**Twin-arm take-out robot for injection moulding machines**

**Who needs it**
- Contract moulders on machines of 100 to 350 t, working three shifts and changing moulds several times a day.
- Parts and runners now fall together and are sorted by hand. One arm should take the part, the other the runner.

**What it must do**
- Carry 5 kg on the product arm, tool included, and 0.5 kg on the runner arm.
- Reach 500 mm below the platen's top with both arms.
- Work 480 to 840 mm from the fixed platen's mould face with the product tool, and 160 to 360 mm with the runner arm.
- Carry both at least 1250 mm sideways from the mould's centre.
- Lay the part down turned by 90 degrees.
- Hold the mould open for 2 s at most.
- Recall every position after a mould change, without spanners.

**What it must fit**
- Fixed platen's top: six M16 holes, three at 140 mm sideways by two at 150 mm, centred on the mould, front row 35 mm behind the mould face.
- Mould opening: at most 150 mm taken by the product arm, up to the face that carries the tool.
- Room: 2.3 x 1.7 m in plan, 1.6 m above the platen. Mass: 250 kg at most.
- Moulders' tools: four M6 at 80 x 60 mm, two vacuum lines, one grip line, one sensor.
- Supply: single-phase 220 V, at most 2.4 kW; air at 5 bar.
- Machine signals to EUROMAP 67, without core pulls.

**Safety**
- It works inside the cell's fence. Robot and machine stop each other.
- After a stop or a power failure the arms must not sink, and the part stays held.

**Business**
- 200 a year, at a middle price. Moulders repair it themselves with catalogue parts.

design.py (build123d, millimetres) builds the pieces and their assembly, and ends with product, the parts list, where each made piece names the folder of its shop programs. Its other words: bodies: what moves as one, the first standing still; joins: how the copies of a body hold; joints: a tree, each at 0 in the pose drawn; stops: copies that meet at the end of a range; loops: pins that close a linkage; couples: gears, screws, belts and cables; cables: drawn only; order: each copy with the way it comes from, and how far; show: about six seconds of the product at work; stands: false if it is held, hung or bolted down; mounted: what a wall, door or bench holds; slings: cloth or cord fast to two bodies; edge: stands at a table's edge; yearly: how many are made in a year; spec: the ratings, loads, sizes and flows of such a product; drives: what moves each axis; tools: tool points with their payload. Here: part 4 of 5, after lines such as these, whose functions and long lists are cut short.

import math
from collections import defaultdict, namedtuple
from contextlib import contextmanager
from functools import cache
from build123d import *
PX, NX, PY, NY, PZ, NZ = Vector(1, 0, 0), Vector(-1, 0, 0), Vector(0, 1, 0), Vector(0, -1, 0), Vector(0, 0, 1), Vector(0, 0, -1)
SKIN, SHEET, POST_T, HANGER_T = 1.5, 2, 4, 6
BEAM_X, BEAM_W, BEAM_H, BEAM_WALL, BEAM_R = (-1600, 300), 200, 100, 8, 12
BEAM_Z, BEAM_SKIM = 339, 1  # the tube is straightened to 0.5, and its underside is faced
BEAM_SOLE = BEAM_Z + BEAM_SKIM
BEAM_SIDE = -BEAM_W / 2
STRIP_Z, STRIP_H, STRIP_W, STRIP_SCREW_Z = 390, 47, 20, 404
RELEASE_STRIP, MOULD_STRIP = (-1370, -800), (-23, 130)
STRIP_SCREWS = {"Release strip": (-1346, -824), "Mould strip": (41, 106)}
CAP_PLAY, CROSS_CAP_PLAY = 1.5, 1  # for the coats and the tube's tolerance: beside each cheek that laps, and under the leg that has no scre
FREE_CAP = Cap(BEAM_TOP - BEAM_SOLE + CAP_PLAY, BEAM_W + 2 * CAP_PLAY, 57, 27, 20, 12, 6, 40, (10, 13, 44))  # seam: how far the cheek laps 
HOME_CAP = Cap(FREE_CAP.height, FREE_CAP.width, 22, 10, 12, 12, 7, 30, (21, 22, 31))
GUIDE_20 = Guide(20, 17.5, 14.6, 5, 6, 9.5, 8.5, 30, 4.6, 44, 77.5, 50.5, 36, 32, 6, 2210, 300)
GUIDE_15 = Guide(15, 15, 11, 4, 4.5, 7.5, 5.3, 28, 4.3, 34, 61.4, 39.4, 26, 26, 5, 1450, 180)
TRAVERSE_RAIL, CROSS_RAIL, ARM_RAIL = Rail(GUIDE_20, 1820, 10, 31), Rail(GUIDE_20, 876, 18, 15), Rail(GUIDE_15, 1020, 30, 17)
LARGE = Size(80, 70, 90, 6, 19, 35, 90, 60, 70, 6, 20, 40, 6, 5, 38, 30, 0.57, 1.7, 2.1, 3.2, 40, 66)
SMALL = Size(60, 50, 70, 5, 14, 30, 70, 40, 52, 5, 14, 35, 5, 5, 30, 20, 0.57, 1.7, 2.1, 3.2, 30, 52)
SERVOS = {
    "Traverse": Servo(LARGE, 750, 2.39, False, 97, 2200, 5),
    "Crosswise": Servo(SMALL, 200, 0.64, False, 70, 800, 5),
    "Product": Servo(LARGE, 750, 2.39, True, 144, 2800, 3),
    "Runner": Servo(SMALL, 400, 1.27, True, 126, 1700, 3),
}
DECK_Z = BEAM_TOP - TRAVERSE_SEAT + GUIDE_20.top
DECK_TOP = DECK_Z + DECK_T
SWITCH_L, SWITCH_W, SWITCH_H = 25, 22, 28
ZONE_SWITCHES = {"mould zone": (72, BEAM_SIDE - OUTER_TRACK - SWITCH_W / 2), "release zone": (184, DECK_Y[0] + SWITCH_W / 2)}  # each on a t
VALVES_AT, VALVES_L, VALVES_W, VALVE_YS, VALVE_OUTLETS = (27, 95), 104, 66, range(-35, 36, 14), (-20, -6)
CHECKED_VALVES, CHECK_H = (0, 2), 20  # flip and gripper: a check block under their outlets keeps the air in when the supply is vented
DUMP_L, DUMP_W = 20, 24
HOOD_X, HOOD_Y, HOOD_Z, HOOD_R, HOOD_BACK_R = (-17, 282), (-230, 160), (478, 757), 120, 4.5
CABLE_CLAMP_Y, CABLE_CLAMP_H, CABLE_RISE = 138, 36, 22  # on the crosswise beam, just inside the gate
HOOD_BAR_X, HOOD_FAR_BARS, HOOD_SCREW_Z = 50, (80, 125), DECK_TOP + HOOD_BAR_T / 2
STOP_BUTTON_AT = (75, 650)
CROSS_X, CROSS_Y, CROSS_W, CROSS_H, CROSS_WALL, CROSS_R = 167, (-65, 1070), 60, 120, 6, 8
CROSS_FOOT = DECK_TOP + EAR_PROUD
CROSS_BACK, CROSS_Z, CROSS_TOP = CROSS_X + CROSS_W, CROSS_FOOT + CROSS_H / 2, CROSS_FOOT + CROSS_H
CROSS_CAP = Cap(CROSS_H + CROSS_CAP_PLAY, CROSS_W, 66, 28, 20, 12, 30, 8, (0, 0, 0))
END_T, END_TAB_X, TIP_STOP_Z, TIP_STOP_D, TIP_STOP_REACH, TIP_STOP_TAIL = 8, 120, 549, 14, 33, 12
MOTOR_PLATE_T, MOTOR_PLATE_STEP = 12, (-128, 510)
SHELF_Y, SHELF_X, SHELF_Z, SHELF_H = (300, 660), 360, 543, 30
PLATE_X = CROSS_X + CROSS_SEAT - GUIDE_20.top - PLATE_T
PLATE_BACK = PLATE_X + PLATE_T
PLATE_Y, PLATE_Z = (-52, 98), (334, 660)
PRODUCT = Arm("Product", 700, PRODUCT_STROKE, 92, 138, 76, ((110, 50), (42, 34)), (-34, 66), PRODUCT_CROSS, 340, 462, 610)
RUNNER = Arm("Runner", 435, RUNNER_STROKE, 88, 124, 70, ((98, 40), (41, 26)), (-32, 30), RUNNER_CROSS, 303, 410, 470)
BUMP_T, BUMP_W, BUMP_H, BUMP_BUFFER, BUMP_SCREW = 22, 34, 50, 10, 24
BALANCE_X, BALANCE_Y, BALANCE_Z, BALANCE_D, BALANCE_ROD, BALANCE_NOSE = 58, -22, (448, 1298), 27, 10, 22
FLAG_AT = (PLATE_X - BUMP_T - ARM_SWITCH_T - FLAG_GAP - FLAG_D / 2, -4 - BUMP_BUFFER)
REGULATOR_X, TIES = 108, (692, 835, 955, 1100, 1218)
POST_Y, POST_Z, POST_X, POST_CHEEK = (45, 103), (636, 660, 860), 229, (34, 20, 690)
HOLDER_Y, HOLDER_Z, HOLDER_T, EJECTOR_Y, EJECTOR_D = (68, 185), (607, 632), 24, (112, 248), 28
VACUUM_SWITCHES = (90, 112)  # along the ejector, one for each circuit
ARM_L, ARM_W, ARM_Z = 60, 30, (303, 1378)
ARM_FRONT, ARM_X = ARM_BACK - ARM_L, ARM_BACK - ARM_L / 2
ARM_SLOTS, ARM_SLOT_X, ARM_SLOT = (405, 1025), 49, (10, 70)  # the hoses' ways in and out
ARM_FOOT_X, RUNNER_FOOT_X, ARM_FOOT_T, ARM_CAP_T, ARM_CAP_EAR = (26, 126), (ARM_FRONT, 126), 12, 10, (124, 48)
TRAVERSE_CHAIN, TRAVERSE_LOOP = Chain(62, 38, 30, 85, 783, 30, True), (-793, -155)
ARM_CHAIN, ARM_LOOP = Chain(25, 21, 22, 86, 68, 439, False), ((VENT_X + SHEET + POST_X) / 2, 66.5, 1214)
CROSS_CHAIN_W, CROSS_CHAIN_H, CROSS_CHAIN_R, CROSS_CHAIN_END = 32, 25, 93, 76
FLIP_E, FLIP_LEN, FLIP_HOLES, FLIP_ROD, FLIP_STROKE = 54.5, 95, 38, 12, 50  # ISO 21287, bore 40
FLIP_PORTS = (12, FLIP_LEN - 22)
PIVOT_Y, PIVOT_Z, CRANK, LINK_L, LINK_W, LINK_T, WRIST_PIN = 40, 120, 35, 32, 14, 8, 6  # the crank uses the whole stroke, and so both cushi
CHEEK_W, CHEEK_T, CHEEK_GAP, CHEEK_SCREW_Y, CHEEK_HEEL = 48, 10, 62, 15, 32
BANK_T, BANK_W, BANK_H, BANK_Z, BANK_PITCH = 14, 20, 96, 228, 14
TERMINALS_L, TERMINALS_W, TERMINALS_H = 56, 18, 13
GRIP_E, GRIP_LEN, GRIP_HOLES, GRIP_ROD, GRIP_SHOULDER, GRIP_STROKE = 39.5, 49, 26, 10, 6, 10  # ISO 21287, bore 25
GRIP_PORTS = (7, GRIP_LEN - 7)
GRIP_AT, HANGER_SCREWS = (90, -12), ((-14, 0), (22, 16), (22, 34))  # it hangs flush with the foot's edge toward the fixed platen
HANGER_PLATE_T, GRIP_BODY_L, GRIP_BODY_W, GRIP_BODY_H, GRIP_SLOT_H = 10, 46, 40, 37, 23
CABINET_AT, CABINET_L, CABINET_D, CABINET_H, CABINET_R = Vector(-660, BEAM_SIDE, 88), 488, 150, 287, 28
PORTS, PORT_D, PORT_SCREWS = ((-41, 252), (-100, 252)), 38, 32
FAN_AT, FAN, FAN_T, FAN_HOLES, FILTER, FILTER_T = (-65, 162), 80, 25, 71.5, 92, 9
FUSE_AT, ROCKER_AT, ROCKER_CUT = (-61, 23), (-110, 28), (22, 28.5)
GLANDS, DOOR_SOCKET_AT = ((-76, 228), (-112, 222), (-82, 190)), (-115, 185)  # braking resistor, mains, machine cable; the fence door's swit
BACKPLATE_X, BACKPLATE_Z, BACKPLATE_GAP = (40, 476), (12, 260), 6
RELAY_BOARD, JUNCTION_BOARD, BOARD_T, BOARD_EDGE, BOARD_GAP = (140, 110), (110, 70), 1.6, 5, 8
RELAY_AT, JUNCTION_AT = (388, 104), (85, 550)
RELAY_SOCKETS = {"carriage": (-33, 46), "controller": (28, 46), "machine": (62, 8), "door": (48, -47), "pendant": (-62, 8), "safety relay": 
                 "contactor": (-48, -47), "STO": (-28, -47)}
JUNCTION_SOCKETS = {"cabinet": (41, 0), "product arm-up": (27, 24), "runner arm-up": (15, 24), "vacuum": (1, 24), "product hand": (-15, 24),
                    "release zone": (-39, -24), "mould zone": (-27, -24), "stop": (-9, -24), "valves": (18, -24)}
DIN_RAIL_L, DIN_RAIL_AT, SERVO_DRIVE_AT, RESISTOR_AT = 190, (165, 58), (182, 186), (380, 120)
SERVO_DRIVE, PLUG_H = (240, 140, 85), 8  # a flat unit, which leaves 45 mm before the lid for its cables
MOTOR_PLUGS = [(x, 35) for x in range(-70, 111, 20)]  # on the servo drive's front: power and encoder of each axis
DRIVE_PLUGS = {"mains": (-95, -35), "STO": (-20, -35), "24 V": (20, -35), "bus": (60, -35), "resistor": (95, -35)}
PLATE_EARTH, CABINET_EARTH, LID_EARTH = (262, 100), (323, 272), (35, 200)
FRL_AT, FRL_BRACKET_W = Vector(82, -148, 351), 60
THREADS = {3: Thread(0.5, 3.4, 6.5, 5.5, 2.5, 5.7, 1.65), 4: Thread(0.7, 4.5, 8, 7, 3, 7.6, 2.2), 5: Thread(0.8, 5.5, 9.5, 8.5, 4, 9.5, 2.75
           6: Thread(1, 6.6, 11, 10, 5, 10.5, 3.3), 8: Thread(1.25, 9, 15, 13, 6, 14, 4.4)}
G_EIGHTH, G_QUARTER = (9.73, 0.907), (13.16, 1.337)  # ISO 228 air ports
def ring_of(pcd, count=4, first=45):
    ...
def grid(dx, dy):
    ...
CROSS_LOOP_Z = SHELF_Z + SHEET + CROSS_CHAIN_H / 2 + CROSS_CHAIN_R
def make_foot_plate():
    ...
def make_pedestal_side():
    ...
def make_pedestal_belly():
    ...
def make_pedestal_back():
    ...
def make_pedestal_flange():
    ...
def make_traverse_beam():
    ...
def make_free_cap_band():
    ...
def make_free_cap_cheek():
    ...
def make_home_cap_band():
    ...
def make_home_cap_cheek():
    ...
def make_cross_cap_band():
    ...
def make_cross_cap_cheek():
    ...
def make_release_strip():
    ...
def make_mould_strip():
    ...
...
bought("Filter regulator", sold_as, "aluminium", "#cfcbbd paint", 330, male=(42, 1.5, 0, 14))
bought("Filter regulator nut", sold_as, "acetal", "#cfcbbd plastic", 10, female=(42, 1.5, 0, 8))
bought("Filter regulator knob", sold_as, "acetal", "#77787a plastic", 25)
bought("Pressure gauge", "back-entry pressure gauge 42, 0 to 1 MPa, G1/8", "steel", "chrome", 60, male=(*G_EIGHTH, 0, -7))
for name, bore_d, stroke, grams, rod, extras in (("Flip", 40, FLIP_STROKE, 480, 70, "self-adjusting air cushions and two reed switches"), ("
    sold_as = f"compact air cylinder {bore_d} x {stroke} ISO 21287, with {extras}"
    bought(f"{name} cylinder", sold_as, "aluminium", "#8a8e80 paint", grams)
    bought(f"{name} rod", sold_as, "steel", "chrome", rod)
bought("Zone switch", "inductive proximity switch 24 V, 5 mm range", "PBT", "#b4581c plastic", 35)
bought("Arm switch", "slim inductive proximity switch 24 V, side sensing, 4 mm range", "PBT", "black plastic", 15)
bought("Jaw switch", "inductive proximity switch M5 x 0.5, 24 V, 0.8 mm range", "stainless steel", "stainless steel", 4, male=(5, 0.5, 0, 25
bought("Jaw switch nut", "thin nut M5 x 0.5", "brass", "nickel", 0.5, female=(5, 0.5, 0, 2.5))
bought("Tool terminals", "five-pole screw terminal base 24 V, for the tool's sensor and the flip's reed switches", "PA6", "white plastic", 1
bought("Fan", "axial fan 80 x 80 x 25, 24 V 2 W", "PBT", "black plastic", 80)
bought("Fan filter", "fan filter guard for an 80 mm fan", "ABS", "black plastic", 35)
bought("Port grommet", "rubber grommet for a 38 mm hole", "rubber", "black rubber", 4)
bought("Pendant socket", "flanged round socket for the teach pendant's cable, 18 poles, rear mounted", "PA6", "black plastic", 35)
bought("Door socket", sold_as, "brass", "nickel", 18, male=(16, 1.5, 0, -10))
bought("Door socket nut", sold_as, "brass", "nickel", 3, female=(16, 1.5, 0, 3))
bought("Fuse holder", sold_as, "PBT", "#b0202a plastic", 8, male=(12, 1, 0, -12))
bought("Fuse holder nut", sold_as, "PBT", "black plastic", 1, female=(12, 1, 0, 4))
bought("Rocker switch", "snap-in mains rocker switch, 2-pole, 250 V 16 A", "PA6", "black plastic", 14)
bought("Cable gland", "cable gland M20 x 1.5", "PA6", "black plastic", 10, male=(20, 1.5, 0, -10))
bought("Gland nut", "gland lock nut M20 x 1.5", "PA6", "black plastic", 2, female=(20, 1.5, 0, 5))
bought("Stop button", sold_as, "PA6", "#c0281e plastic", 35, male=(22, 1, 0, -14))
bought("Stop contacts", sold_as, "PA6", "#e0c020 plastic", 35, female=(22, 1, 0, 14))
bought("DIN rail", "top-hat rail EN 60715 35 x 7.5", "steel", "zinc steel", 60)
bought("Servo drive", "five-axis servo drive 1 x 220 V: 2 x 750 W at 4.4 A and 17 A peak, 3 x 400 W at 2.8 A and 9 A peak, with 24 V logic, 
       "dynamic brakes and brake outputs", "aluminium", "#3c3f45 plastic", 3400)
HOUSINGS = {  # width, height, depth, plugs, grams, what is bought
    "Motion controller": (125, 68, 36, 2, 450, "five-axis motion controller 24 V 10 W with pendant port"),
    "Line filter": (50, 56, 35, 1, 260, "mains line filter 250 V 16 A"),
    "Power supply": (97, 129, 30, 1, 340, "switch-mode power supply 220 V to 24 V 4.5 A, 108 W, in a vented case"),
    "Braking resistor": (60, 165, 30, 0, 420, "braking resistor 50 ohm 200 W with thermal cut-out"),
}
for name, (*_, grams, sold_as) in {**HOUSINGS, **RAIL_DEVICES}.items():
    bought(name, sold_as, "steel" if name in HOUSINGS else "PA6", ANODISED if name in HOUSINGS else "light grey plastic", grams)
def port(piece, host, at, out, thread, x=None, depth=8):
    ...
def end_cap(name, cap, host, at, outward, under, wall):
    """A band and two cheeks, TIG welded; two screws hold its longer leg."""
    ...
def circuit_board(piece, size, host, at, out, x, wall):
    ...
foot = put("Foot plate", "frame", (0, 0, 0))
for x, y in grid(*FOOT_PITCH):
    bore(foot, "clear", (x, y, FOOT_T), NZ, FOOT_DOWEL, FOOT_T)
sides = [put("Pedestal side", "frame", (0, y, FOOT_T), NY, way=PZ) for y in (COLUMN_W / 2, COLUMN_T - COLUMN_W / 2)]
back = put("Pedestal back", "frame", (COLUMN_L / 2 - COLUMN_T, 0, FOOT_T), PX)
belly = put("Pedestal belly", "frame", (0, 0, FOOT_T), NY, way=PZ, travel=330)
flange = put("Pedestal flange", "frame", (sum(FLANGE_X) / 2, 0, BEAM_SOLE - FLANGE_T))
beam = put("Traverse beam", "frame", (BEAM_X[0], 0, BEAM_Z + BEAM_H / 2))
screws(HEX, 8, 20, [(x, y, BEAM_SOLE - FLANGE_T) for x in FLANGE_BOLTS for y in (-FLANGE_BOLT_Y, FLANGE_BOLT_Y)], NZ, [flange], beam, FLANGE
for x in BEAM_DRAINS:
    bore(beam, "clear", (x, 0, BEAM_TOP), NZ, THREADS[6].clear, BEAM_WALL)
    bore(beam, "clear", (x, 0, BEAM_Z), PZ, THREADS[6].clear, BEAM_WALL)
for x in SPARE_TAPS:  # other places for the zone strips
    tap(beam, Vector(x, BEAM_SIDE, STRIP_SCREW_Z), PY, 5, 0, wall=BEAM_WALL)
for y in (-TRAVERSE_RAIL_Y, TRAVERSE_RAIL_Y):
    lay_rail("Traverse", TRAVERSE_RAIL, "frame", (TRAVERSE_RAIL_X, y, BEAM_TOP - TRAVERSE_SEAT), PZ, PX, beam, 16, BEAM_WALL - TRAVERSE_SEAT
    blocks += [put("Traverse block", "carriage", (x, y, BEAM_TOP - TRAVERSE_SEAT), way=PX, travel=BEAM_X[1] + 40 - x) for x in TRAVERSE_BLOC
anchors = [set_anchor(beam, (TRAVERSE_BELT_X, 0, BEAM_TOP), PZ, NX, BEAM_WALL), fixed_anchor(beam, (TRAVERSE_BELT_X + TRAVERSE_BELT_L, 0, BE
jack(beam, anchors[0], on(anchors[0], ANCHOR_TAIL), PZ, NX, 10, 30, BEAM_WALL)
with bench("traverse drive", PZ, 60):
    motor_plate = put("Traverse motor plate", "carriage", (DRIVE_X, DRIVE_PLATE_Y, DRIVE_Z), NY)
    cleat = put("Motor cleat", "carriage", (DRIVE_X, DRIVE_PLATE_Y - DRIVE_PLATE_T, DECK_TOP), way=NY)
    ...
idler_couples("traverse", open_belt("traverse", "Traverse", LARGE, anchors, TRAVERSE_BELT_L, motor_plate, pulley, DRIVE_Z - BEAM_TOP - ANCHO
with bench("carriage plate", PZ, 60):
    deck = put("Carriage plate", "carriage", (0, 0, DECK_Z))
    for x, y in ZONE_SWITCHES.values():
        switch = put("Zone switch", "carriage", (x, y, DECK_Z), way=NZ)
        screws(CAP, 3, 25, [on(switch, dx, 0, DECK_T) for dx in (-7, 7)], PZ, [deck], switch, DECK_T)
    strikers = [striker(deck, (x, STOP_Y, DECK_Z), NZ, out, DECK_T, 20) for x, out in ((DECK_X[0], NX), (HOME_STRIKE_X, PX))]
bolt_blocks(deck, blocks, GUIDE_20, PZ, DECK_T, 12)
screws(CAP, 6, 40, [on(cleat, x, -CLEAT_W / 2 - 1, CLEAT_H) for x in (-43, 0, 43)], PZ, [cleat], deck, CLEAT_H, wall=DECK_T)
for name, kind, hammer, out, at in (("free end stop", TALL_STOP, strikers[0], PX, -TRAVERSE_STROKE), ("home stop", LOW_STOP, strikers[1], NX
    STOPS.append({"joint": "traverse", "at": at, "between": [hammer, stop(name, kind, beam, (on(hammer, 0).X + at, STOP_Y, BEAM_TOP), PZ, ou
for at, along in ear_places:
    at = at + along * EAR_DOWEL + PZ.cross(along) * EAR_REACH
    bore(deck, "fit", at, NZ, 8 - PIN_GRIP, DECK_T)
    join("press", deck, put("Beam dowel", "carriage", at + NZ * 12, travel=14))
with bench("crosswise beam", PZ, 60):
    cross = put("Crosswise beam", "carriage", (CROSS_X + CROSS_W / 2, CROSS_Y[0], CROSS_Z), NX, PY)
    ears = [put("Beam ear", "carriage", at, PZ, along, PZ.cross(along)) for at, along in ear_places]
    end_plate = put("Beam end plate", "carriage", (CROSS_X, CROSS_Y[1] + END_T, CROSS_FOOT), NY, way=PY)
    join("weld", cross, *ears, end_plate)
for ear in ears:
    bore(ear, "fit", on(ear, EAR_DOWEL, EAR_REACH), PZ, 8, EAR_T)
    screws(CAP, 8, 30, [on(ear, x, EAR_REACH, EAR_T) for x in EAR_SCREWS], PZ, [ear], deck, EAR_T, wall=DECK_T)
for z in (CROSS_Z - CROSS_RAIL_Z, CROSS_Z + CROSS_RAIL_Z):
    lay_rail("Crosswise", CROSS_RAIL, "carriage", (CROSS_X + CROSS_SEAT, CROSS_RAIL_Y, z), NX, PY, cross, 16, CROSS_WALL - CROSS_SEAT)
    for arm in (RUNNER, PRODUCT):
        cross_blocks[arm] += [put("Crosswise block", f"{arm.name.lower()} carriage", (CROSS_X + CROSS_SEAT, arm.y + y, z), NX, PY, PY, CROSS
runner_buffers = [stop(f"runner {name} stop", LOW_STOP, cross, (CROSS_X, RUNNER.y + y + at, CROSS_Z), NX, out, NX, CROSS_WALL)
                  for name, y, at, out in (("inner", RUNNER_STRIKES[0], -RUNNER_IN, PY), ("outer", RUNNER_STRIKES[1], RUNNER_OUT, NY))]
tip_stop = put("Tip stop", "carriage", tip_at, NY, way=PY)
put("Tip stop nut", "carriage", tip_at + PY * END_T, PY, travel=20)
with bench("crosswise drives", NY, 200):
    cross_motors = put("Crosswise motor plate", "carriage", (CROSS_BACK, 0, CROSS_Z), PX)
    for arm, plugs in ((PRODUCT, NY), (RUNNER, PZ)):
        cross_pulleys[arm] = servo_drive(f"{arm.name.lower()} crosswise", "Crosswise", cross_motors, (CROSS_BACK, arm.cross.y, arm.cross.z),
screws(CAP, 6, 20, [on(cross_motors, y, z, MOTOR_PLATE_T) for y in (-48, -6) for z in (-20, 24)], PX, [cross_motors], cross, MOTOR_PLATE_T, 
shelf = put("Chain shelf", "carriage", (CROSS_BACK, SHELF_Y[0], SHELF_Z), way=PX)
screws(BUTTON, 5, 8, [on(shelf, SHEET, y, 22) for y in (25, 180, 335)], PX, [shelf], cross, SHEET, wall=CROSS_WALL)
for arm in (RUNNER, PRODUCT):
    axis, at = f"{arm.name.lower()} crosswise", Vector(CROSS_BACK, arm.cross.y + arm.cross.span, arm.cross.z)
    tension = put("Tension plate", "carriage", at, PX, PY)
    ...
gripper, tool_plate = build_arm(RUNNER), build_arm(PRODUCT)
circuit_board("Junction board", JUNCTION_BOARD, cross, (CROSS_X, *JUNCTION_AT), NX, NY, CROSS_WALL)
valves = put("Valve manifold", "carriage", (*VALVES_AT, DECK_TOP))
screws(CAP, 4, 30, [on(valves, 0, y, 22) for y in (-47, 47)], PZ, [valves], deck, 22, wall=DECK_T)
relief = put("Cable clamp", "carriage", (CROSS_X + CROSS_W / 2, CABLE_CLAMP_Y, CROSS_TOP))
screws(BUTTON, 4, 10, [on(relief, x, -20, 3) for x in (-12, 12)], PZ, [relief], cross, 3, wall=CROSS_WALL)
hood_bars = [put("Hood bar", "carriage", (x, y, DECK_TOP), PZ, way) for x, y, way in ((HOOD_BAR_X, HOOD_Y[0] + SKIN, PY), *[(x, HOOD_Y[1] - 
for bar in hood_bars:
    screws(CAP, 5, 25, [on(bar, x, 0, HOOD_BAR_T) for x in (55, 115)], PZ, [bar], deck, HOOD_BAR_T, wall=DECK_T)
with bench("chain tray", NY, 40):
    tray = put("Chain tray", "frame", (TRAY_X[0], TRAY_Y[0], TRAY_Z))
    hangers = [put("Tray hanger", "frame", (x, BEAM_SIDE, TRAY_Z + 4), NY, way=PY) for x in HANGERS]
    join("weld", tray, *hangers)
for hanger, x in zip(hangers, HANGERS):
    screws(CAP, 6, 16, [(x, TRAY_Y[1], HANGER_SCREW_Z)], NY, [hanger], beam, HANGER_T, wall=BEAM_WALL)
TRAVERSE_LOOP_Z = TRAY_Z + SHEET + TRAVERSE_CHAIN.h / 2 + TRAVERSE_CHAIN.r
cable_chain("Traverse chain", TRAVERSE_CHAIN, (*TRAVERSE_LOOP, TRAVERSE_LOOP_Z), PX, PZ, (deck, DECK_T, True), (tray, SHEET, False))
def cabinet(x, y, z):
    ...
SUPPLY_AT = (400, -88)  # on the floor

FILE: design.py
with bench("cabinet", NY, 60):
    shell = put("Cabinet body", "frame", CABINET_AT)
    left, right = put("Cabinet left end", "frame", CABINET_AT, way=NX), put("Cabinet right end", "frame", cabinet(CABINET_L, 0, 0), way=PX)
    standoffs = [put("Weld standoff M5", "frame", cabinet(x, -SHEET, z), NY, travel=12) for x in (BACKPLATE_X[0] + 7, BACKPLATE_X[1] - 7) for z in (BACKPLATE_Z[0] + 44, BACKPLATE_Z[1] - 18)]
    # The braking resistor hangs outside, on the back, away from the wiring
    units = {"Power supply": (cabinet(*SUPPLY_AT, SHEET), PZ, PY), "Braking resistor": (cabinet(RESISTOR_AT[0], 0, RESISTOR_AT[1]), PY, PZ)}
    feet = {piece: [put("Weld standoff M4", "frame", at + PX * side * (HOUSINGS[piece][1] / 2 + 6), out, travel=12) for side in (-1, 1)] for piece, (at, out, _) in units.items()}
    join("weld", shell, left, right, *standoffs, *[copy for pair in feet.values() for copy in pair])
    for piece, (at, out, across) in units.items():
        unit = put(piece, "frame", at + out * BACKPLATE_GAP, out, across, travel=300)
        for standoff in feet[piece]:
            screws(CAP, 4, 6, [on(standoff, 0, 0, BACKPLATE_GAP + SHEET)], out, [unit], standoff, SHEET, tapped=True)
    guard = put("Fan filter", "frame", cabinet(0, *FAN_AT), NX)
    fan = put("Fan", "frame", cabinet(SHEET, *FAN_AT), PX)
    screws(CAP, 4, 35, [on(fan, x, y, FAN_T) for x, y in grid(FAN_HOLES, FAN_HOLES)], PX, [fan, left], guard, FAN_T + SHEET, wall=FILTER_T)
    join("snap", left, put("Port grommet", "frame", cabinet(0, *PORTS[0]), NX, travel=10))
    socket = put("Pendant socket", "frame", cabinet(SHEET, *PORTS[1]), NX, way=PX, travel=10)
    screws(BUTTON, 3, 6, [on(socket, x, y, SHEET) for x, y in grid(PORT_SCREWS, PORT_SCREWS + 2)], NX, [], socket, SHEET, wall=4)
    put("Fuse holder", "frame", cabinet(0, *FUSE_AT), NX, travel=35)
    put("Fuse holder nut", "frame", cabinet(SHEET, *FUSE_AT), PX, travel=35)
    join("snap", left, put("Rocker switch", "frame", cabinet(0, *ROCKER_AT), NX, travel=30))
    for place in GLANDS:
        put("Cable gland", "frame", cabinet(CABINET_L, *place), PX, travel=15)
        put("Gland nut", "frame", cabinet(CABINET_L - SHEET, *place), NX, travel=10)
    put("Door socket", "frame", cabinet(CABINET_L, *DOOR_SOCKET_AT), PX, travel=15)
    put("Door socket nut", "frame", cabinet(CABINET_L - SHEET, *DOOR_SOCKET_AT), NX, travel=10)
screws(CAP, 6, 10, [cabinet(x, -SHEET, z) for x, z in ((8, 294), (244, 294), (480, 294), (-10, 274), (60, 272), (244, 272), (428, 272))], NY, [shell], beam, SHEET, wall=BEAM_WALL)
with bench("backplate", [NY * 4, PZ * 380], 0):
    backplate = put("Backplate", "frame", cabinet(0, -SHEET - BACKPLATE_GAP, 0), NY)
    unit = put("Servo drive", "frame", on(backplate, *SERVO_DRIVE_AT, SHEET), NY)
    screws(CAP, 4, 6, [on(unit, side * (SERVO_DRIVE[0] / 2 + 6), 0, SHEET) for side in (-1, 1)], NY, [unit], backplate, SHEET, wall=SHEET)
    for piece, x, z in (("Motion controller", 392, 210), ("Line filter", 290, 52)):
        unit = put(piece, "frame", on(backplate, x, z, SHEET), NY)
        screws(CAP, 4, 6, [on(unit, 0, side * (HOUSINGS[piece][1] / 2 + 6), SHEET) for side in (-1, 1)], NY, [unit], backplate, SHEET, wall=SHEET)
    clinch_nut(backplate, on(put("Earth stud", "frame", on(backplate, *PLATE_EARTH, SHEET), NY, travel=10), 0), PY, 4)
    circuit_board("Relay board", RELAY_BOARD, backplate, on(backplate, *RELAY_AT, SHEET), NY, PX, SHEET)
    din_rail = put("DIN rail", "frame", on(backplate, *DIN_RAIL_AT, SHEET), NY)
    screws(BUTTON, 4, 6, [on(din_rail, x, 0, 1) for x in (-89, 89)], NY, [din_rail], backplate, 1, wall=SHEET)
    for piece, x in (("Safety relay", 64), ("Terminal block", 25), ("Contactor", -24), ("Circuit breaker", -65)):
        join("snap", din_rail, put(piece, "frame", on(din_rail, x), NY, travel=20))
for standoff in standoffs:
    washer = put("Washer M5", "frame", on(standoff, 0, 0, BACKPLATE_GAP + SHEET), NY, travel=10)
    screws(CAP, 5, 8, [on(washer, 0, 0, 1)], NY, [backplate], standoff, 1 + SHEET, tapped=True)
stud = put("Earth stud", "frame", cabinet(CABINET_EARTH[0], -SHEET, CABINET_EARTH[1]), NY, travel=10)  # it bonds cabinet and beam
bore(shell, "clear", on(stud, 0), PY, THREADS[4].clear, SHEET)
tap(beam, on(stud, 0, 0, -SHEET), PY, 4, 0, wall=BEAM_WALL)
with bench("cabinet lid", NY, 160):
    lid = put("Cabinet lid", "frame", CABINET_AT)
    join("weld", lid, put("Lid earth stud", "frame", cabinet(LID_EARTH[0], SKIN - CABINET_D, LID_EARTH[1]), PY, travel=15))
for host, points in ((left, [(10, 235)]), (right, [(CABINET_L - 10, 235)]), (shell, [(x, 10) for x in (10, CABINET_L / 2, CABINET_L - 10)])):
    screws(BUTTON, 4, 6, [cabinet(x, -CABINET_D, z) for x, z in points], NY, [lid], host, SKIN, wall=SHEET)

# Zone strips: the mould zone is read at traverse 0 to -95, the release zone at -984 to -1500.
for piece, span in (("Release strip", RELEASE_STRIP), ("Mould strip", MOULD_STRIP)):
    angle = put(piece, "frame", (span[0], BEAM_SIDE, STRIP_Z), way=NY)
    screws(CAP, 5, 10, [(x, BEAM_SIDE - SHEET, STRIP_SCREW_Z) for x in STRIP_SCREWS[piece]], NY, [angle], beam, SHEET, wall=BEAM_WALL)

# Air preparation
bracket = put("Filter bracket", "frame", (FRL_AT.X, BEAM_SIDE, FRL_AT.Z), way=NY)
screws(CAP, 5, 10, [on(bracket, x, -SHEET, 16) for x in (-21, 21)], NY, [bracket], beam, SHEET, wall=BEAM_WALL)
frl = put("Filter regulator", "frame", FRL_AT, way=NZ, travel=30)
put("Filter regulator nut", "frame", FRL_AT + PZ * SHEET, travel=20)
put("Filter regulator knob", "frame", FRL_AT + PZ * 14, travel=10)
port("Pressure gauge", frl, on(frl, 0, -27, -32), NY, G_EIGHTH)
for side in (NX, PX):
    port("Supply fitting", frl, on(frl, 0, 0, -32) + side * 27, side, G_QUARTER, depth=11)

# The hood is TIG welded and ground; it and the caps close the robot.
with bench("hood", PZ, 300):
    wrap = put("Hood wrap", "carriage", (HOOD_X[0], HOOD_Y[0], HOOD_Z[0]))
    near = put("Hood near side", "carriage", (HOOD_X[0], HOOD_Y[0] + SKIN, HOOD_Z[0]), NY)
    far = put("Hood far side", "carriage", (HOOD_X[0], HOOD_Y[1], HOOD_Z[0]), NY, way=PY)
    join("weld", wrap, near, far)
    button = put("Stop button", "carriage", (STOP_BUTTON_AT[0], HOOD_Y[1], STOP_BUTTON_AT[1]), PY, travel=20)
    put("Stop contacts", "carriage", on(button, 0, 0, -SKIN), NY, travel=20)
for host, x, wall, y, out in ((hood_bars[0], HOOD_BAR_X, near, HOOD_Y[0], NY), (cross_motors, CROSS_BACK + MOTOR_PLATE_T / 2, near, HOOD_Y[0], NY),
                              *[(bar, x, far, HOOD_Y[1], PY) for bar, x in zip(hood_bars[1:], HOOD_FAR_BARS)]):
    screws(CAP, 5, 12, [(x, y, HOOD_SCREW_Z)], out, [wall], host, SKIN)
end_cap("Free", FREE_CAP, beam, (BEAM_X[0], 0, BEAM_SOLE), NX, True, BEAM_WALL - BEAM_SKIM)
end_cap("Home", HOME_CAP, beam, (BEAM_X[1], 0, BEAM_SOLE), PX, True, BEAM_WALL - BEAM_SKIM)
end_cap("Cross", CROSS_CAP, cross, (CROSS_X + CROSS_W / 2, CROSS_Y[1] + END_T, CROSS_FOOT - CROSS_CAP_PLAY), PY, False, CROSS_WALL)

for name, entry in PIECES.items():
    if "grams" in entry or name in ("Beam end plate", "Left wrist cheek", "Right wrist cheek", "Gripper jaw"):
        entry["threads"] = entry.get("threads", []) + [{"male": False, "d": h.d, "pitch": h.pitch, "from": list(h.at), "to": list(Vector(h.at) + Vector(h.way) * h.depth)}
                                                       for h in HOLES[name] if h.kind == "tap"]


# ---------------------------------------------------------------- cables and hoses

# Supply rails
#   220 V 1~, 11 A: mains cable 3 x 1.5 -> circuit breaker C16 -> line filter -> contactor -> terminal block -> servo drive (L1, L2).
#   220 V, 0.7 A: line filter -> fuse 4 A -> rocker switch -> power supply. Without 24 V the contactor is open.
#   310 V DC link of the servo drive: braking resistor 50 ohm, behind the cabinet.
#   24 V, 4.5 A from the power supply: drive's logic 1 A, brakes 0.9 A, controller and pendant 0.7 A, safety relay and contactor coil 0.35 A, fan, switches and lamps 0.3 A.
#   Safe 24 V, 0.5 A from the safety relay's instant contacts: valves, dump valve, the relays toward the moulding machine, and the drive's quick-stop input.
#   Earth: mains cable -> terminal block -> the studs of the backplate, of the lid, and of cabinet and beam; one core of each motor cable earths its motor.
#   Air, 0.49 MPa: filter-regulator -> 8 mm hose -> valve manifold: tool grip, two vacuum circuits, a constant outlet for each balance cylinder,
#     and behind the dump valve the flip and the runner gripper.
# Loads and inputs; every power cable is 4 x 0.75, and is drawn 7 across with or without a brake's pair
#   Traverse servo, 4.4 A and 13 A peak: axis 1 of the drive; power and encoder cables through the traverse chain.
#   Product vertical servo and brake, 4.4 A and 13 A peak: axis 2; through the traverse and product crosswise chains.
#   Runner vertical servo and brake, 2.8 A and 8 A peak: axis 3; through the traverse and runner crosswise chains.
#   Product and runner crosswise servos, 1.6 A and 5 A peak: axes 4 and 5; through the traverse chain.
#   Zone, arm-up, pressure, reed and jaw switches, two vacuum switches and the tool's sensor: junction board -> 34-core cable -> relay board -> motion controller.
#   Valves: motion controller -> relay board -> 34-core cable -> junction board -> valve cable.
#   Teach pendant (screen, stop, enabling switch, reset): pendant socket -> relay board -> motion controller and safety relay.
#   Fan: power supply, its own lead.
# Stop circuit
#   Both channels of the safety relay run through the moulding machine's stop, the hood's button, the pendant's stop, the machine's gate and the fence's door.
#     For teaching, at 250 mm/s, the pendant's enabling switch bridges gate and door. Two more contacts of each button stop the moulding machine.
#   When a channel opens, safe 24 V goes at once: the drive brakes all axes (the traverse at 5 m/s2, in 0.38 s), and the supply of flip and gripper is vented
#     up to their check blocks, which keep the air in; the gripper's valve rests on grip, and tool grip and vacuum hold
#     the moulding with their coils off. After 0.5 s both STO inputs and the contactor drop, and the arms' brakes close. If the mains fail, the dynamic brakes stop the axes.
#   The relay comes back only on the pendant's reset, through the contactor's mirror contact.
#   Moulding machine, after EUROMAP 67: four dry contacts out (area free, close, open, eject) and two signals in (mould open, ejected); no core pulls
#     The first two are force-guided and read back, and their coils have current only while both arms are up and the flip's reed switch reports the tool upright,
#     or the carriage is in the release zone.
CABLES = []
BLACK_CABLE, GREEN_CABLE, GREY_CABLE, BLUE_HOSE, EARTH_WIRE = "black rubber", "#2f8f2c plastic", "grey plastic", "#2058b0 plastic", "#9db82a plastic"
POWER_D, ENCODER_D, SIGNAL_D, AIR_D, LEAD_D, WIRE_D, BEND = 7, 5.5, 10, 8, 3.5, 2.8, 3.4  # BEND: a corner's radius in diameters


def cable(d, finish, *way):
    """way: a body's name, the corners of the run on that body, the next body's name, and so on. A fourth number is that corner's radius."""
    corners = []
    for item in way:
        if isinstance(item, str):
            body = item
        else:
            x, y, z, *radius = item
            corners.append((body, Vector(x, y, z), radius[0] if radius else BEND * d))
    legs = [b[1] - a[1] for a, b in zip(corners, corners[1:])]
    ways = [leg.normalized() for leg in legs]
    reach = [0] + [r * math.tan(math.radians(a.get_angle(b)) / 2) for (_, _, r), a, b in zip(corners[1:], ways, ways[1:])] + [0]
    fit = [min(1, leg.length / max(a + b, 1e-6)) for leg, a, b in zip(legs, reach, reach[1:])]
    stations = [(*corners[0][:2], ways[0])]
    for k, (body, point, _) in enumerate(corners[1:-1], 1):
        length = reach[k] * min(fit[k - 1], fit[k])
        stations += [(body, point - ways[k - 1] * length, ways[k - 1]), (body, point + ways[k] * length, ways[k])]
    stations.append((*corners[-1][:2], ways[-1]))
    stations = [s for s, following in zip(stations, stations[1:]) if (following[1] - s[1]).length > 1 or s[2].dot(following[2]) < 0.9999] + stations[-1:]
    CABLES.append({"d": d, "finish": finish, "through": [[body, [round(v, 1) for v in point], [round(v, 3) for v in heading]] for body, point, heading in stations]})


def in_cabinet(*points):
    return [tuple(cabinet(*p)) for p in points]


def trunk(lane):
    """From inside the cabinet's port through the traverse chain into the hood."""
    side, up = [*ring_of(24, 9, 10), (-3.5, 0), (22, 0), (5, 0)][lane]
    port_at, (x, y), r = cabinet(0, *PORTS[0]) + Vector(0, side, up), TRAVERSE_LOOP, TRAVERSE_CHAIN.r - up
    return [(port_at.X + 58, port_at.Y + 0.5 * side, port_at.Z + 20 - 0.6 * up), (port_at.X + 12, port_at.Y, port_at.Z), (port_at.X - 20, port_at.Y, port_at.Z),
            (x + 52, y + side, TRAVERSE_LOOP_Z - r), (x - r, y + side, TRAVERSE_LOOP_Z - r, r), (x - r, y + side, TRAVERSE_LOOP_Z + r, r),
            "carriage", (22 + 0.5 * up, y + side, TRAVERSE_LOOP_Z + r)]


def toward(point, **changed):
    """A point with some of its coordinates changed."""
    return tuple(changed.get(name, value) for name, value in zip("xyz", point))


def crosswise(arm, lane, start):
    """Along the beam's top through the cable clamp and the hood's gate, over the belts, down outside them, under the shelf and through the arm's crosswise chain."""
    side, up = 7 * (lane % 4 - 1.5), 7 * (lane // 4 - 1)
    x, r, high, low = arm.lane + side, CROSS_CHAIN_R - up, CROSS_TOP + CABLE_RISE + up, SHELF_Z - 44
    top_x, leave, turn = (CROSS_X + 15, 201, SHELF_Y[1] + 30) if arm is PRODUCT else (CROSS_X + 45, 175, arm.fixed_y + 70)
    top_x, leave, turn, down_x = top_x + side, leave - side, turn + up, arm.lane + 6 + up
    return [(top_x, start, high), (top_x, leave, high), (down_x, leave, high), (down_x, leave, low + side), (x + 6, leave + 110, low - up), (x + 6, turn, low - up),
            (x, turn, CROSS_LOOP_Z - r), (x, arm.loop_y - r, CROSS_LOOP_Z - r, r), (x, arm.loop_y - r, CROSS_LOOP_Z + r, r),
            f"{arm.name.lower()} carriage", (x, arm.y + arm.reach + 8 + up, CROSS_LOOP_Z + r)]


def upright(arm, lane, last):
    """On from the crosswise chain through the arm's own chain, and down inside the profile."""
    side, up, hollow_x, hollow_y = ((-6, -4, -21, 6.9), (6, -4, -21, -6.9), (-6, 4, -15.8, 7.9), (6, 4, -15.8, -7.9), (0, 4, -21.8, 2), (0, -4, -21.8, -2))[lane]
    middle, y, r, face = ARM_LOOP[0], arm.y + ARM_LOOP[1] + side, ARM_CHAIN.r - up, arm.y + ARM_W
    x, inside, (low, high) = ARM_X + hollow_x, arm.y + ARM_W / 2 + hollow_y, ARM_SLOTS
    return [toward(last, x=middle + r, z=700 - side), (middle + r, y, 700 - side), (middle + r, y, 800), f"{arm.name.lower()} arm", (middle + r, y, ARM_LOOP[2] + r, r),
            (middle - r, y, ARM_LOOP[2] + r, r), (middle - r, y, high + 65), (ARM_SLOT_X, face + 8, high + 20 - 4 * lane), (ARM_SLOT_X, face - 8, high - 4 * lane),
            (ARM_SLOT_X - 2, inside, high - 55), (x, inside, high - 90), (x, inside, low + 90), (ARM_SLOT_X - 2, inside, low + 55), (ARM_SLOT_X, face - 8, low + 4 * lane), (ARM_SLOT_X, face + 8, low - 20 + 4 * lane),
            (ARM_SLOT_X - 2 + side / 2, arm.y + arm.foot_y[1] + 10 + up, ARM_Z[0] + 22)]


def plug_of(servo, kind, encoder, across=0):
    """The middle of a servo's plug: its outer end, or one of its sides."""
    length, half = SERVOS[kind].length, SERVOS[kind].size.flange / 2
    out, width, z = (half + 8, 9, 11 - length) if encoder else (half + 14, 11, 36 - length)
    return tuple(on(servo, out - 5, across * width, z) if across else on(servo, out, 0, z))


def drive_plug(at, out=0):
    """Where a plug of the servo drive ends, or a point in front of it."""
    return tuple(on("Servo drive-1", *at, SERVO_DRIVE[2] + PLUG_H + out))


# Servo cables
for k, (kind, servo) in enumerate(zip(("Traverse", "Product", "Runner", "Crosswise", "Crosswise"), (1, 1, 1, 1, 2))):
    for encoder, d, finish in ((0, POWER_D, BLACK_CABLE), (1, ENCODER_D, GREEN_CABLE)):
        run, motor = trunk((0, 2, 6, 8, 11)[k] if not encoder else (1, 3, 4, 5, 7)[k]), f"{kind} servo-{servo}"
        start, ahead = drive_plug(MOTOR_PLUGS[2 * k + encoder]), drive_plug(MOTOR_PLUGS[2 * k + encoder], 24)
        if kind == "Traverse":
            plug = plug_of(motor, kind, encoder, 1)
            rest = [toward(run[-1], z=555 + 10 * encoder), (40, plug[1] - 5, 598), toward(plug, z=598), plug]
        elif motor == "Crosswise servo-1":
            plug = plug_of(motor, kind, encoder)
            rest = [toward(run[-1], z=548), toward(plug, x=38, y=-176 + 8 * encoder), toward(plug, y=-176 + 8 * encoder), plug]
        elif motor == "Crosswise servo-2":
            plug = plug_of(motor, kind, encoder)
            rest = [toward(run[-1], z=plug[2] + 25), toward(plug, z=plug[2] + 25), plug]
        else:
            arm, z = PRODUCT if kind == "Product" else RUNNER, 560 + 8 * k + 16 * encoder
            y, plug = 24 + 8 * k + 16 * encoder - 8, plug_of(motor, kind, encoder, 1)
            rest = [toward(run[-1], z=z - 12), (0, -70, z), (0, y - 30, z), (48, y, CROSS_TOP + 5), (130, y, CROSS_TOP + CABLE_RISE), *crosswise(arm, 4 + encoder, y)]
            x, y = PLATE_X - 9 - 8 * encoder, rest[-1][1]
            close = arm.y + PLATE_Y[1] - 10  # they run down the plate, and step out round the drive block
            rest += [(POST_X - 30, y - 10, 715), (x, close, 700), (x, close, 548), (x, y, 498), (x, y, 366 - 8 * encoder), toward(plug, z=366 - 8 * encoder), plug]
        cable(d, finish, "frame", start, ahead, toward(ahead, z=run[0][2]), toward(run[0], x=start[0]), *run, *rest)


# Signals and air to the carriage
def junction(socket, out=0):
    """Where a plug of the junction board ends, or a point in front of it."""
    return tuple(on("Junction board-1", *JUNCTION_SOCKETS[socket], BOARD_T + 10 + out))


def relay(socket, out=0):
    return tuple(on("Relay board-1", *RELAY_SOCKETS[socket], BOARD_T + 10 + out))


run = trunk(9)
cable(SIGNAL_D, GREY_CABLE, "frame", relay("carriage"), relay("carriage", 45), toward(relay("carriage", 45), z=362), toward(run[0], x=-420), *run, toward(run[-1], z=546), (0, -70, 553),
      toward(junction("cabinet"), x=0, z=562), toward(junction("cabinet"), x=60, z=562), junction("cabinet", 30), junction("cabinet"))
run = trunk(10)[3:]  # the air hose passes behind the cabinet
cable(AIR_D, BLACK_CABLE, "frame", tuple(FRL_AT + Vector(-36, 0, -32)), tuple(FRL_AT + Vector(-80, 0, -32)), (-110, -80, 316), (-665, -80, 316), toward(run[0], x=-700), *run,
      (2, -70, 497), (2, VALVES_AT[1] - VALVES_L / 2 - DUMP_L, 497))
cable(AIR_D, BLUE_HOSE, "frame", tuple(FRL_AT + Vector(36, 0, -32)), tuple(FRL_AT + Vector(100, 0, -32)), (195, -72, 310), (60, -64, 240), (-60, -64, 130))

# Under the hood
for (socket, (x, y)), side in zip(ZONE_SWITCHES.items(), (1, -1)):
    out, lane = x + side * (SWITCH_L / 2 + 16), ZONE_SWITCHES["mould zone"][1]
    cable(LEAD_D, BLACK_CABLE, "carriage", (x + side * SWITCH_L / 2, y, DECK_Z - 14), (out, y, DECK_Z - 14), (out, lane, DECK_Z - 2), (out, lane, DECK_TOP + 56), (144, -90, DECK_TOP + 56),
          (140, 10, DECK_TOP + 32), (122, 50, DECK_TOP + 32), junction(socket, 26), junction(socket))
cable(5, GREY_CABLE, "carriage", toward(junction("valves"), x=VALVES_AT[0] + VALVES_W / 2), junction("valves"))
# The button's lead has a loop under the hood's roof, long enough to lift the hood clear and unplug it.
x, z = STOP_BUTTON_AT
cable(6, GREY_CABLE, "carriage", (x, HOOD_Y[1] - SKIN - 44, z), (x, 60, z), (x, 60, 725), (250, 60, 725), (250, 135, 715), (110, 135, 690), toward(junction("stop"), x=100, z=600),
      toward(junction("stop"), x=100), junction("stop"))


def from_valve(arm, lane, valve, outlet):
    x, y = VALVES_AT[0] + VALVE_OUTLETS[outlet], VALVES_AT[1] + VALVE_YS[valve]
    run = crosswise(arm, lane, 0.6 * y + 6 * outlet + 20)
    return ["carriage", (x, y, DECK_TOP + 60 + CHECK_H * (valve in CHECKED_VALVES)), (x, y, DECK_TOP + 90), toward(run[0], x=x), *run]


def from_board(arm, lane, socket):
    run = crosswise(arm, lane, junction(socket)[1])
    return ["carriage", junction(socket), junction(socket, 16), toward(junction(socket, 16), z=run[0][2]), *run]


for k, arm in enumerate((PRODUCT, RUNNER)):
    slider = f"{arm.name.lower()} carriage"

    def beside(*points):
        return [(x, arm.y + y, *rest) for x, y, *rest in points]

    # Balance cylinder: its regulator keeps about 0.2 MPa, 80 N of lift, on the rod side; the top breathes through the regulator's silencer.
    cable(6, BLACK_CABLE, *from_valve(arm, 6, 5, k), *beside((PLATE_X + 6, arm.reach + 8, 694), (PLATE_X + 6, 22, 690), (PLATE_X - 4, 4, 678), (REGULATOR_X + 5, BALANCE_Y + 13, 678)))
    cable(8, BLACK_CABLE, slider, *beside((REGULATOR_X, BALANCE_Y - 13, 688), (128, -66, 688), (128, -62, 600, 80), (BALANCE_X, -50, 512), (BALANCE_X, -50, BALANCE_PORTS[0] + 12)))
    cable(6, BLACK_CABLE, slider, *beside((86, BALANCE_Y, BALANCE_PORTS[1] - 12), (86, BALANCE_Y, 1252), (74.5, BALANCE_Y, 1228), (74.5, BALANCE_Y, 686), (72, -48, 660), (84, -54, 590, 28),
                                          (134, -56, 590, 28), (116, -60, 676), (REGULATOR_X, BALANCE_Y - 14, 674)))
    cable(LEAD_D, BLACK_CABLE, *from_board(arm, 7, f"{arm.name.lower()} arm-up"), *beside((PLATE_X + 6, arm.reach + 8, 680), (PLATE_X + 6, -20, 666), (PLATE_X - 5, -46, 668), (PLATE_X - 5, -46, 415),
                                                                               (PLATE_X - BUMP_T - 5, FLAG_AT[1], 390), (PLATE_X - BUMP_T - 5, FLAG_AT[1], ARM_Z[0] + 63)))
    lead = from_board(arm, 3, f"{arm.name.lower()} hand")
    lead += upright(arm, 4, lead[-1])
    if arm is PRODUCT:
        x, z = ARM_X - CHEEK_GAP / 2 - CHEEK_T - 8, BANK_Z + 16
        cable(LEAD_D, BLACK_CABLE, *lead, *beside((44, 78, 276), (x, 74, z), (x, PIVOT_Y + TERMINALS_W / 2, z)))
        cable(WIRE_D, BLACK_CABLE, "product arm", *beside((x, PIVOT_Y + TERMINALS_W / 2, z - 16), (x, 72, z - 16), (ARM_X - 7, 72, z - 16), (ARM_X - 7, ARM_W / 2 + FLIP_E / 2 - 2, z - 16)))  # reed switches

        def to_bank(k):
            """The hoses pass behind the tool's face, and enter the bank from its back."""
            x, z = ARM_X + CHEEK_GAP / 2 + CHEEK_T + BANK_T / 2, BANK_Z + k * BANK_PITCH
            return beside((50, 76, 283), (x + 40, 76, 283), (x + 40, 25, z), (x + 40, -10, z), (x, -10, z), (x, PIVOT_Y - 16, z))

        for lane, z in enumerate(ARM_Z[0] - ARM_FOOT_T - FLIP_LEN + z for z in FLIP_PORTS):  # flip
            hose = from_valve(arm, lane, 0, lane)
            cable(4, BLUE_HOSE, *hose, *upright(arm, 2 + lane, hose[-1]), *beside((50, 78, 284), (136 + 5 * lane, 78, 284), (136 + 5 * lane, -25.25, z), (ARM_X + 12, -25.25, z)))
        hose = from_valve(arm, 2, 1, 0)  # the tool's grip line
        cable(4, BLUE_HOSE, *hose, *upright(arm, 5, hose[-1]), *to_bank(2))
        for lane in range(2):  # air to the ejector, and vacuum from it to the tool
            x, z = PLATE_BACK + HOLDER_T / 2 + 8 * lane - 4, HOLDER_Z[1] + 14 + 7 * lane
            cable(6, BLUE_HOSE, *from_valve(arm, 8 + lane, 3 + lane, 0), *beside((x + 70, 140, 700), (x, 132 - 12 * lane, 686), (x, 132 - 12 * lane, HOLDER_Z[1] + 30)))
            start = beside((x + 14, 124 + 8 * lane, z), (196, 124 + 8 * lane, z + 4))
            cable(6, BLUE_HOSE, slider, *start, *upright(arm, lane, start[-1]), *to_bank(lane))
        (near, far), z = [EJECTOR_Y[0] + y for y in VACUUM_SWITCHES], HOLDER_Z[1] + 36
        cable(LEAD_D, BLACK_CABLE, *from_board(arm, 10, "vacuum"), *beside((240, 170, 690), (190, far, z), (156, far, z)))  # one lead for both vacuum switches
        cable(WIRE_D, BLACK_CABLE, slider, *beside((PLATE_BACK + HOLDER_T / 2, far - 6, z), (PLATE_BACK + HOLDER_T / 2, near + 6, z)))
    else:
        (x, y), front = GRIP_AT, ARM_Z[0] - ARM_FOOT_T - HANGER_PLATE_T - GRIP_LEN
        cable(LEAD_D, BLACK_CABLE, *lead, *beside((48, 42, front + 25), (x - 6, 36, front + 25), (x - 6, y + GRIP_E / 2 - 2, front + 25)))  # reed switch
        cable(WIRE_D, BLACK_CABLE, "runner arm", *beside((x + 6, y + GRIP_E / 2 - 2, front + 25), (x + 6, 24, front + 25), (x + 52, 10, front + 10)),
              "right jaw", tuple(on("Jaw switch-1", 0, 0, 42)), tuple(on("Jaw switch-1", 0, 0, 25)))  # and on to the jaw switch
        for lane, z in enumerate(front + z for z in GRIP_PORTS):  # gripper: its rod side, which grips, is on the outlet that has air with the coil off
            hose = from_valve(arm, lane, 2, lane)
            cable(4, BLUE_HOSE, *hose, *upright(arm, 2 + lane, hose[-1]), *beside((48, 44, z), (x, 44, z), (x, y + GRIP_E / 2 + 6, z)))

# Mains and machine cables; their spare length hangs in coils beside the cabinet. The machine cable is bought with its EUROMAP 67 plug.
mains, machine = cabinet(CABINET_L, *GLANDS[1]), cabinet(CABINET_L, *GLANDS[2])
cable(9, BLACK_CABLE, "frame", *in_cabinet((100, -59, 90), (100, -112, 90), (180, -116, 102), (440, -112, 102), (440, -112, GLANDS[1][1])), tuple(mains + PX * 70), (-35, -190, 170, 200), (-50, -185, 22, 65),
      (-230, -180, 22, 36), (-205, -176, 72), (-110, -170, 70), (-5, -165, 210, 150), (-60, -160, 300, 31), (-130, -150, 250), (-70, -150, 120))
cable(9, BLACK_CABLE, "frame", relay("machine"), toward(relay("machine"), y=machine.Y), toward(machine, x=relay("machine")[0]), tuple(machine + PX * 95), (-100, -175, 170, 200), (-10, -172, 60, 36), (-95, -168, 30, 36),
      (-125, -160, 110, 100), (0, -150, 215, 100), (-40, -140, 290, 31), (-110, -132, 260), (-90, -128, 170, 150), (-5, -125, 75))

# Inside the cabinet; each is a set of wires in a sleeve.
DEVICE_FRONT = -SHEET - BACKPLATE_GAP - SHEET
for d, finish, points in (
        (5, BLACK_CABLE, ((100, -59, 27), (100, -104, 20), (282, -104, 20), (282, -75, 52), (282, -53, 52))),  # breaker to filter
        (5, BLACK_CABLE, ((286, -53, 62), (286, -104, 94), (135, -104, 94), (135, -69, 88))),  # filter to contactor
        (5, BLACK_CABLE, ((147, -69, 28), (147, -90, 28), (181, -90, 28), (181, -62, 40), (181, -41, 40))),  # contactor to terminals
        (WIRE_D, BLACK_CABLE, ((278, -53, 42), (278, -112, 14), (60, -112, 14), (60, *FUSE_AT), (30, *FUSE_AT))),  # filter to fuse
        (WIRE_D, BLACK_CABLE, ((26, FUSE_AT[0] - 5, FUSE_AT[1]), (26, -85, FUSE_AT[1]), (44, -85, 21), (44, -104.5, 21), (26, -104.5, 21))),  # fuse to switch
        (4, BLACK_CABLE, ((26, -115.5, 35), (60, -115.5, 35), (100, -122, 22), (290, -122, 22), (320, -122, 66), (400, -105, 66), (400, -105, 46))),  # switch to supply
        (WIRE_D, BLACK_CABLE, ((380, -105, 46), (380, -105, 94), (320, -136, 94), (40, -136, 94), (20, -100, 105), (20, -100, 122))),  # supply to fan
        (WIRE_D, EARTH_WIRE, ((199, -41, 76), (199, -138, 68), (110, -140, 50), (LID_EARTH[0], -144, 90), (LID_EARTH[0], -144, LID_EARTH[1] - 4))),  # slack, so that the lid can be set down
        (WIRE_D, EARTH_WIRE, ((205, -41, 76), (205, -56, 76), (205, -56, 111), (PLATE_EARTH[0], -46, 111), (PLATE_EARTH[0], -36, PLATE_EARTH[1]), (PLATE_EARTH[0], DEVICE_FRONT - 12, PLATE_EARTH[1]))),
        (WIRE_D, EARTH_WIRE, ((211, -41, 76), (211, -66, 76), (211, -66, 111), (CABINET_EARTH[0], -66, 111), (CABINET_EARTH[0], -66, CABINET_EARTH[1]),
                              (CABINET_EARTH[0], -SHEET - 12, CABINET_EARTH[1])))):
    cable(d, finish, "frame", *in_cabinet(*points))
for d, finish, plug, way in (
        (5, BLACK_CABLE, "mains", in_cabinet((169, -41, 76), (169, -126, 76))),
        (LEAD_D, BLACK_CABLE, "24 V", in_cabinet((370, -125, 38), (370, -125, 70), (300, -126, 110), (202, -126, 110))),
        (LEAD_D, GREY_CABLE, "bus", in_cabinet((370, -54, 227), (370, -126, 227))),
        (LEAD_D, GREY_CABLE, "STO", [relay("STO"), relay("STO", 70), *in_cabinet((300, -120, 122), (162, -126, 122))]),
        (6.5, BLACK_CABLE, "resistor", in_cabinet((RESISTOR_AT[0] + 82.5, 21, RESISTOR_AT[1] + 20), (530, 21, RESISTOR_AT[1] + 20), (530, *GLANDS[0]), (430, *GLANDS[0]), (330, -126, 190)))):
    cable(d, finish, "frame", *way, drive_plug(DRIVE_PLUGS[plug], 23), drive_plug(DRIVE_PLUGS[plug]))
for d, finish, socket, out, points in (
        (4, BLACK_CABLE, "supply", 75, ((420, -105, 46),)),
        (6, GREY_CABLE, "controller", 48, ((395, -78, 193), (395, -54, 193))),
        (4, BLACK_CABLE, "contactor", 110, ((153, -138, 72), (153, -94, 72))),  # coil and mirror contact
        (6, GREY_CABLE, "safety relay", 85, ((280, -118, 96), (229, -118, 96), (229, -94, 96))),
        (6, GREY_CABLE, "pendant", 110, ((60, -140, 112), (60, *PORTS[1]), (SHEET + 22, *PORTS[1]))),
        (4, GREY_CABLE, "door", 50, ((452, -90, 120), (452, *DOOR_SOCKET_AT), (CABINET_L - 10, *DOOR_SOCKET_AT)))):
    cable(d, finish, "frame", relay(socket), relay(socket, out), *in_cabinet(*points))


if __name__ == "__main__":
    assembly = Compound(children=[
        PLACES["Foot plate"][0] * make_foot_plate(),  # Foot plate-1
        *[at * make_pedestal_side() for at in PLACES["Pedestal side"]],  # Pedestal side
        PLACES["Pedestal belly"][0] * make_pedestal_belly(),  # Pedestal belly-1
        PLACES["Pedestal back"][0] * make_pedestal_back(),  # Pedestal back-1
        PLACES["Pedestal flange"][0] * make_pedestal_flange(),  # Pedestal flange-1
        PLACES["Traverse beam"][0] * make_traverse_beam(),  # Traverse beam-1
        PLACES["Crosswise beam"][0] * make_crosswise_beam(),  # Crosswise beam-1
        *[at * make_beam_ear() for at in PLACES["Beam ear"]],  # Beam ear
        PLACES["Beam end plate"][0] * make_beam_end_plate(),  # Beam end plate-1
        *[at * make_tray_hanger() for at in PLACES["Tray hanger"]],  # Tray hanger
        *[at * make_chain_post() for at in PLACES["Chain post"]],  # Chain post
        PLACES["Free cap band"][0] * make_free_cap_band(),  # Free cap band-1
        *[at * make_free_cap_cheek() for at in PLACES["Free cap cheek"]],  # Free cap cheek
        PLACES["Home cap band"][0] * make_home_cap_band(),  # Home cap band-1
        *[at * make_home_cap_cheek() for at in PLACES["Home cap cheek"]],  # Home cap cheek
        PLACES["Cross cap band"][0] * make_cross_cap_band(),  # Cross cap band-1
        *[at * make_cross_cap_cheek() for at in PLACES["Cross cap cheek"]],  # Cross cap cheek
        PLACES["Release strip"][0] * make_release_strip(),  # Release strip-1
        PLACES["Mould strip"][0] * make_mould_strip(),  # Mould strip-1
        PLACES["Chain tray"][0] * make_chain_tray(),  # Chain tray-1
        PLACES["Hood wrap"][0] * make_hood_wrap(),  # Hood wrap-1
        PLACES["Hood near side"][0] * make_hood_near_side(),  # Hood near side-1
        PLACES["Hood far side"][0] * make_hood_far_side(),  # Hood far side-1
        PLACES["Chain shelf"][0] * make_chain_shelf(),  # Chain shelf-1
        *[at * make_carriage_cover() for at in PLACES["Carriage cover"]],  # Carriage cover
        PLACES["Product chain ear"][0] * make_product_chain_ear(),  # Product chain ear-1
        PLACES["Runner chain ear"][0] * make_runner_chain_ear(),  # Runner chain ear-1
        *[at * make_slotted_bracket() for at in PLACES["Slotted bracket"]],  # Slotted bracket
        PLACES["Cabinet body"][0] * make_cabinet_body(),  # Cabinet body-1
        PLACES["Cabinet left end"][0] * make_cabinet_left_end(),  # Cabinet left end-1
        PLACES["Cabinet right end"][0] * make_cabinet_right_end(),  # Cabinet right end-1
        PLACES["Cabinet lid"][0] * make_cabinet_lid(),  # Cabinet lid-1
        PLACES["Filter bracket"][0] * make_filter_bracket(),  # Filter bracket-1
        PLACES["Backplate"][0] * make_backplate(),  # Backplate-1
        PLACES["Stop block"][0] * make_stop_block(),  # Stop block-1
        *[at * make_low_stop_block() for at in PLACES["Low stop block"]],  # Low stop block
        *[at * make_striker() for at in PLACES["Striker"]],  # Striker
        *[at * make_jack_block() for at in PLACES["Jack block"]],  # Jack block
        *[at * make_tension_plate() for at in PLACES["Tension plate"]],  # Tension plate
        *[at * make_idler_roller() for at in PLACES["Idler roller"]],  # Idler roller
        *[at * make_idler_bush() for at in PLACES["Idler bush"]],  # Idler bush
        *[at * make_idler_spacer() for at in PLACES["Idler spacer"]],  # Idler spacer
        *[at * make_return_bush() for at in PLACES["Return bush"]],  # Return bush
        *[at * make_return_spacer() for at in PLACES["Return spacer"]],  # Return spacer
        PLACES["Flip clevis"][0] * make_flip_clevis(),  # Flip clevis-1
        PLACES["Gripper yoke"][0] * make_gripper_yoke(),  # Gripper yoke-1
        PLACES["Flip shaft"][0] * make_flip_shaft(),  # Flip shaft-1
        PLACES["Flip link"][0] * make_flip_link(),  # Flip link-1
        *[at * make_gripper_jaw() for at in PLACES["Gripper jaw"]],  # Gripper jaw
        PLACES["Carriage plate"][0] * make_carriage_plate(),  # Carriage plate-1
        PLACES["Traverse motor plate"][0] * make_traverse_motor_plate(),  # Traverse motor plate-1
        PLACES["Motor cleat"][0] * make_motor_cleat(),  # Motor cleat-1
        *[at * make_hood_bar() for at in PLACES["Hood bar"]],  # Hood bar
        PLACES["Crosswise motor plate"][0] * make_crosswise_motor_plate(),  # Crosswise motor plate-1
        PLACES["Product plate"][0] * make_product_plate(),  # Product plate-1
        PLACES["Runner plate"][0] * make_runner_plate(),  # Runner plate-1
        PLACES["Product drive block"][0] * make_product_drive_block(),  # Product drive block-1
        PLACES["Runner drive block"][0] * make_runner_drive_block(),  # Runner drive block-1
        *[at * make_belt_bar() for at in PLACES["Belt bar"]],  # Belt bar
        *[at * make_belt_clamp() for at in PLACES["Belt clamp"]],  # Belt clamp
        *[at * make_belt_anchor() for at in PLACES["Belt anchor"]],  # Belt anchor
        *[at * make_fixed_anchor() for at in PLACES["Fixed anchor"]],  # Fixed anchor
        *[at * make_nose_bracket() for at in PLACES["Nose bracket"]],  # Nose bracket
        *[at * make_steady_bracket() for at in PLACES["Steady bracket"]],  # Steady bracket
        PLACES["Arm foot"][0] * make_arm_foot(),  # Arm foot-1
        PLACES["Runner foot"][0] * make_runner_foot(),  # Runner foot-1
        *[at * make_arm_cap() for at in PLACES["Arm cap"]],  # Arm cap
        PLACES["Flip block"][0] * make_flip_block(),  # Flip block-1
        PLACES["Tool plate"][0] * make_tool_plate(),  # Tool plate-1
        PLACES["Gripper hanger"][0] * make_gripper_hanger(),  # Gripper hanger-1
        PLACES["Gripper body"][0] * make_gripper_body(),  # Gripper body-1
        *[at * make_anchor_cover() for at in PLACES["Anchor cover"]],  # Anchor cover
        *[at * make_narrow_anchor_cover() for at in PLACES["Narrow anchor cover"]],  # Narrow anchor cover
        *[at * make_buffer_block() for at in PLACES["Buffer block"]],  # Buffer block
        PLACES["Ejector holder"][0] * make_ejector_holder(),  # Ejector holder-1
        PLACES["Left wrist cheek"][0] * make_left_wrist_cheek(),  # Left wrist cheek-1
        PLACES["Right wrist cheek"][0] * make_right_wrist_cheek(),  # Right wrist cheek-1
        PLACES["Fitting bank"][0] * make_fitting_bank(),  # Fitting bank-1
        *[at * make_arm_profile() for at in PLACES["Arm profile"]],  # Arm profile
        PLACES["Relay board"][0] * make_relay_board(),  # Relay board-1
        PLACES["Junction board"][0] * make_junction_board(),  # Junction board-1
        *[at * make_rail(TRAVERSE_RAIL) for at in PLACES["Traverse rail"]],  # Traverse rail
        *[at * make_guide_block(GUIDE_20) for at in PLACES["Traverse block"]],  # Traverse block
        *[at * make_rail(CROSS_RAIL) for at in PLACES["Crosswise rail"]],  # Crosswise rail
        *[at * make_guide_block(GUIDE_20) for at in PLACES["Crosswise block"]],  # Crosswise block
        *[at * make_rail(ARM_RAIL) for at in PLACES["Arm rail"]],  # Arm rail
        *[at * make_guide_block(GUIDE_15) for at in PLACES["Arm block"]],  # Arm block
        PLACES["Traverse servo"][0] * make_servo("Traverse"),  # Traverse servo-1
        PLACES["Traverse servo shaft"][0] * make_servo_shaft("Traverse"),  # Traverse servo shaft-1
        PLACES["Traverse reducer"][0] * make_reducer("Traverse"),  # Traverse reducer-1
        PLACES["Traverse reducer output"][0] * make_reducer_output(LARGE),  # Traverse reducer output-1
        PLACES["Traverse reducer input"][0] * make_reducer_input("Traverse"),  # Traverse reducer input-1
        *[at * make_servo("Crosswise") for at in PLACES["Crosswise servo"]],  # Crosswise servo
        *[at * make_servo_shaft("Crosswise") for at in PLACES["Crosswise servo shaft"]],  # Crosswise servo shaft
        *[at * make_reducer("Crosswise") for at in PLACES["Crosswise reducer"]],  # Crosswise reducer
        *[at * make_reducer_output(SMALL) for at in PLACES["Crosswise reducer output"]],  # Crosswise reducer output
        *[at * make_reducer_input("Crosswise") for at in PLACES["Crosswise reducer input"]],  # Crosswise reducer input
        PLACES["Product servo"][0] * make_servo("Product"),  # Product servo-1
        PLACES["Product servo shaft"][0] * make_servo_shaft("Product"),  # Product servo shaft-1
        PLACES["Product reducer"][0] * make_reducer("Product"),  # Product reducer-1
        PLACES["Product reducer output"][0] * make_reducer_output(LARGE),  # Product reducer output-1
        PLACES["Product reducer input"][0] * make_reducer_input("Product"),  # Product reducer input-1
        PLACES["Runner servo"][0] * make_servo("Runner"),  # Runner servo-1
        PLACES["Runner servo shaft"][0] * make_servo_shaft("Runner"),  # Runner servo shaft-1
        PLACES["Runner reducer"][0] * make_reducer("Runner"),  # Runner reducer-1
        PLACES["Runner reducer output"][0] * make_reducer_output(SMALL),  # Runner reducer output-1
        PLACES["Runner reducer input"][0] * make_reducer_input("Runner"),  # Runner reducer input-1
        *[at * make_pulley(LARGE) for at in PLACES["Pulley 38T"]],  # Pulley 38T
        *[at * make_pulley(SMALL) for at in PLACES["Pulley 30T"]],  # Pulley 30T
        *[at * make_return_pulley() for at in PLACES["Return pulley"]],  # Return pulley
        *[at * make_bearing("6000", True) for at in PLACES["Bearing 6000 inner"]],  # Bearing 6000 inner
        *[at * make_bearing("6000", False) for at in PLACES["Bearing 6000 outer"]],  # Bearing 6000 outer
        *[at * make_bearing("6001", True) for at in PLACES["Bearing 6001 inner"]],  # Bearing 6001 inner
        *[at * make_bearing("6001", False) for at in PLACES["Bearing 6001 outer"]],  # Bearing 6001 outer
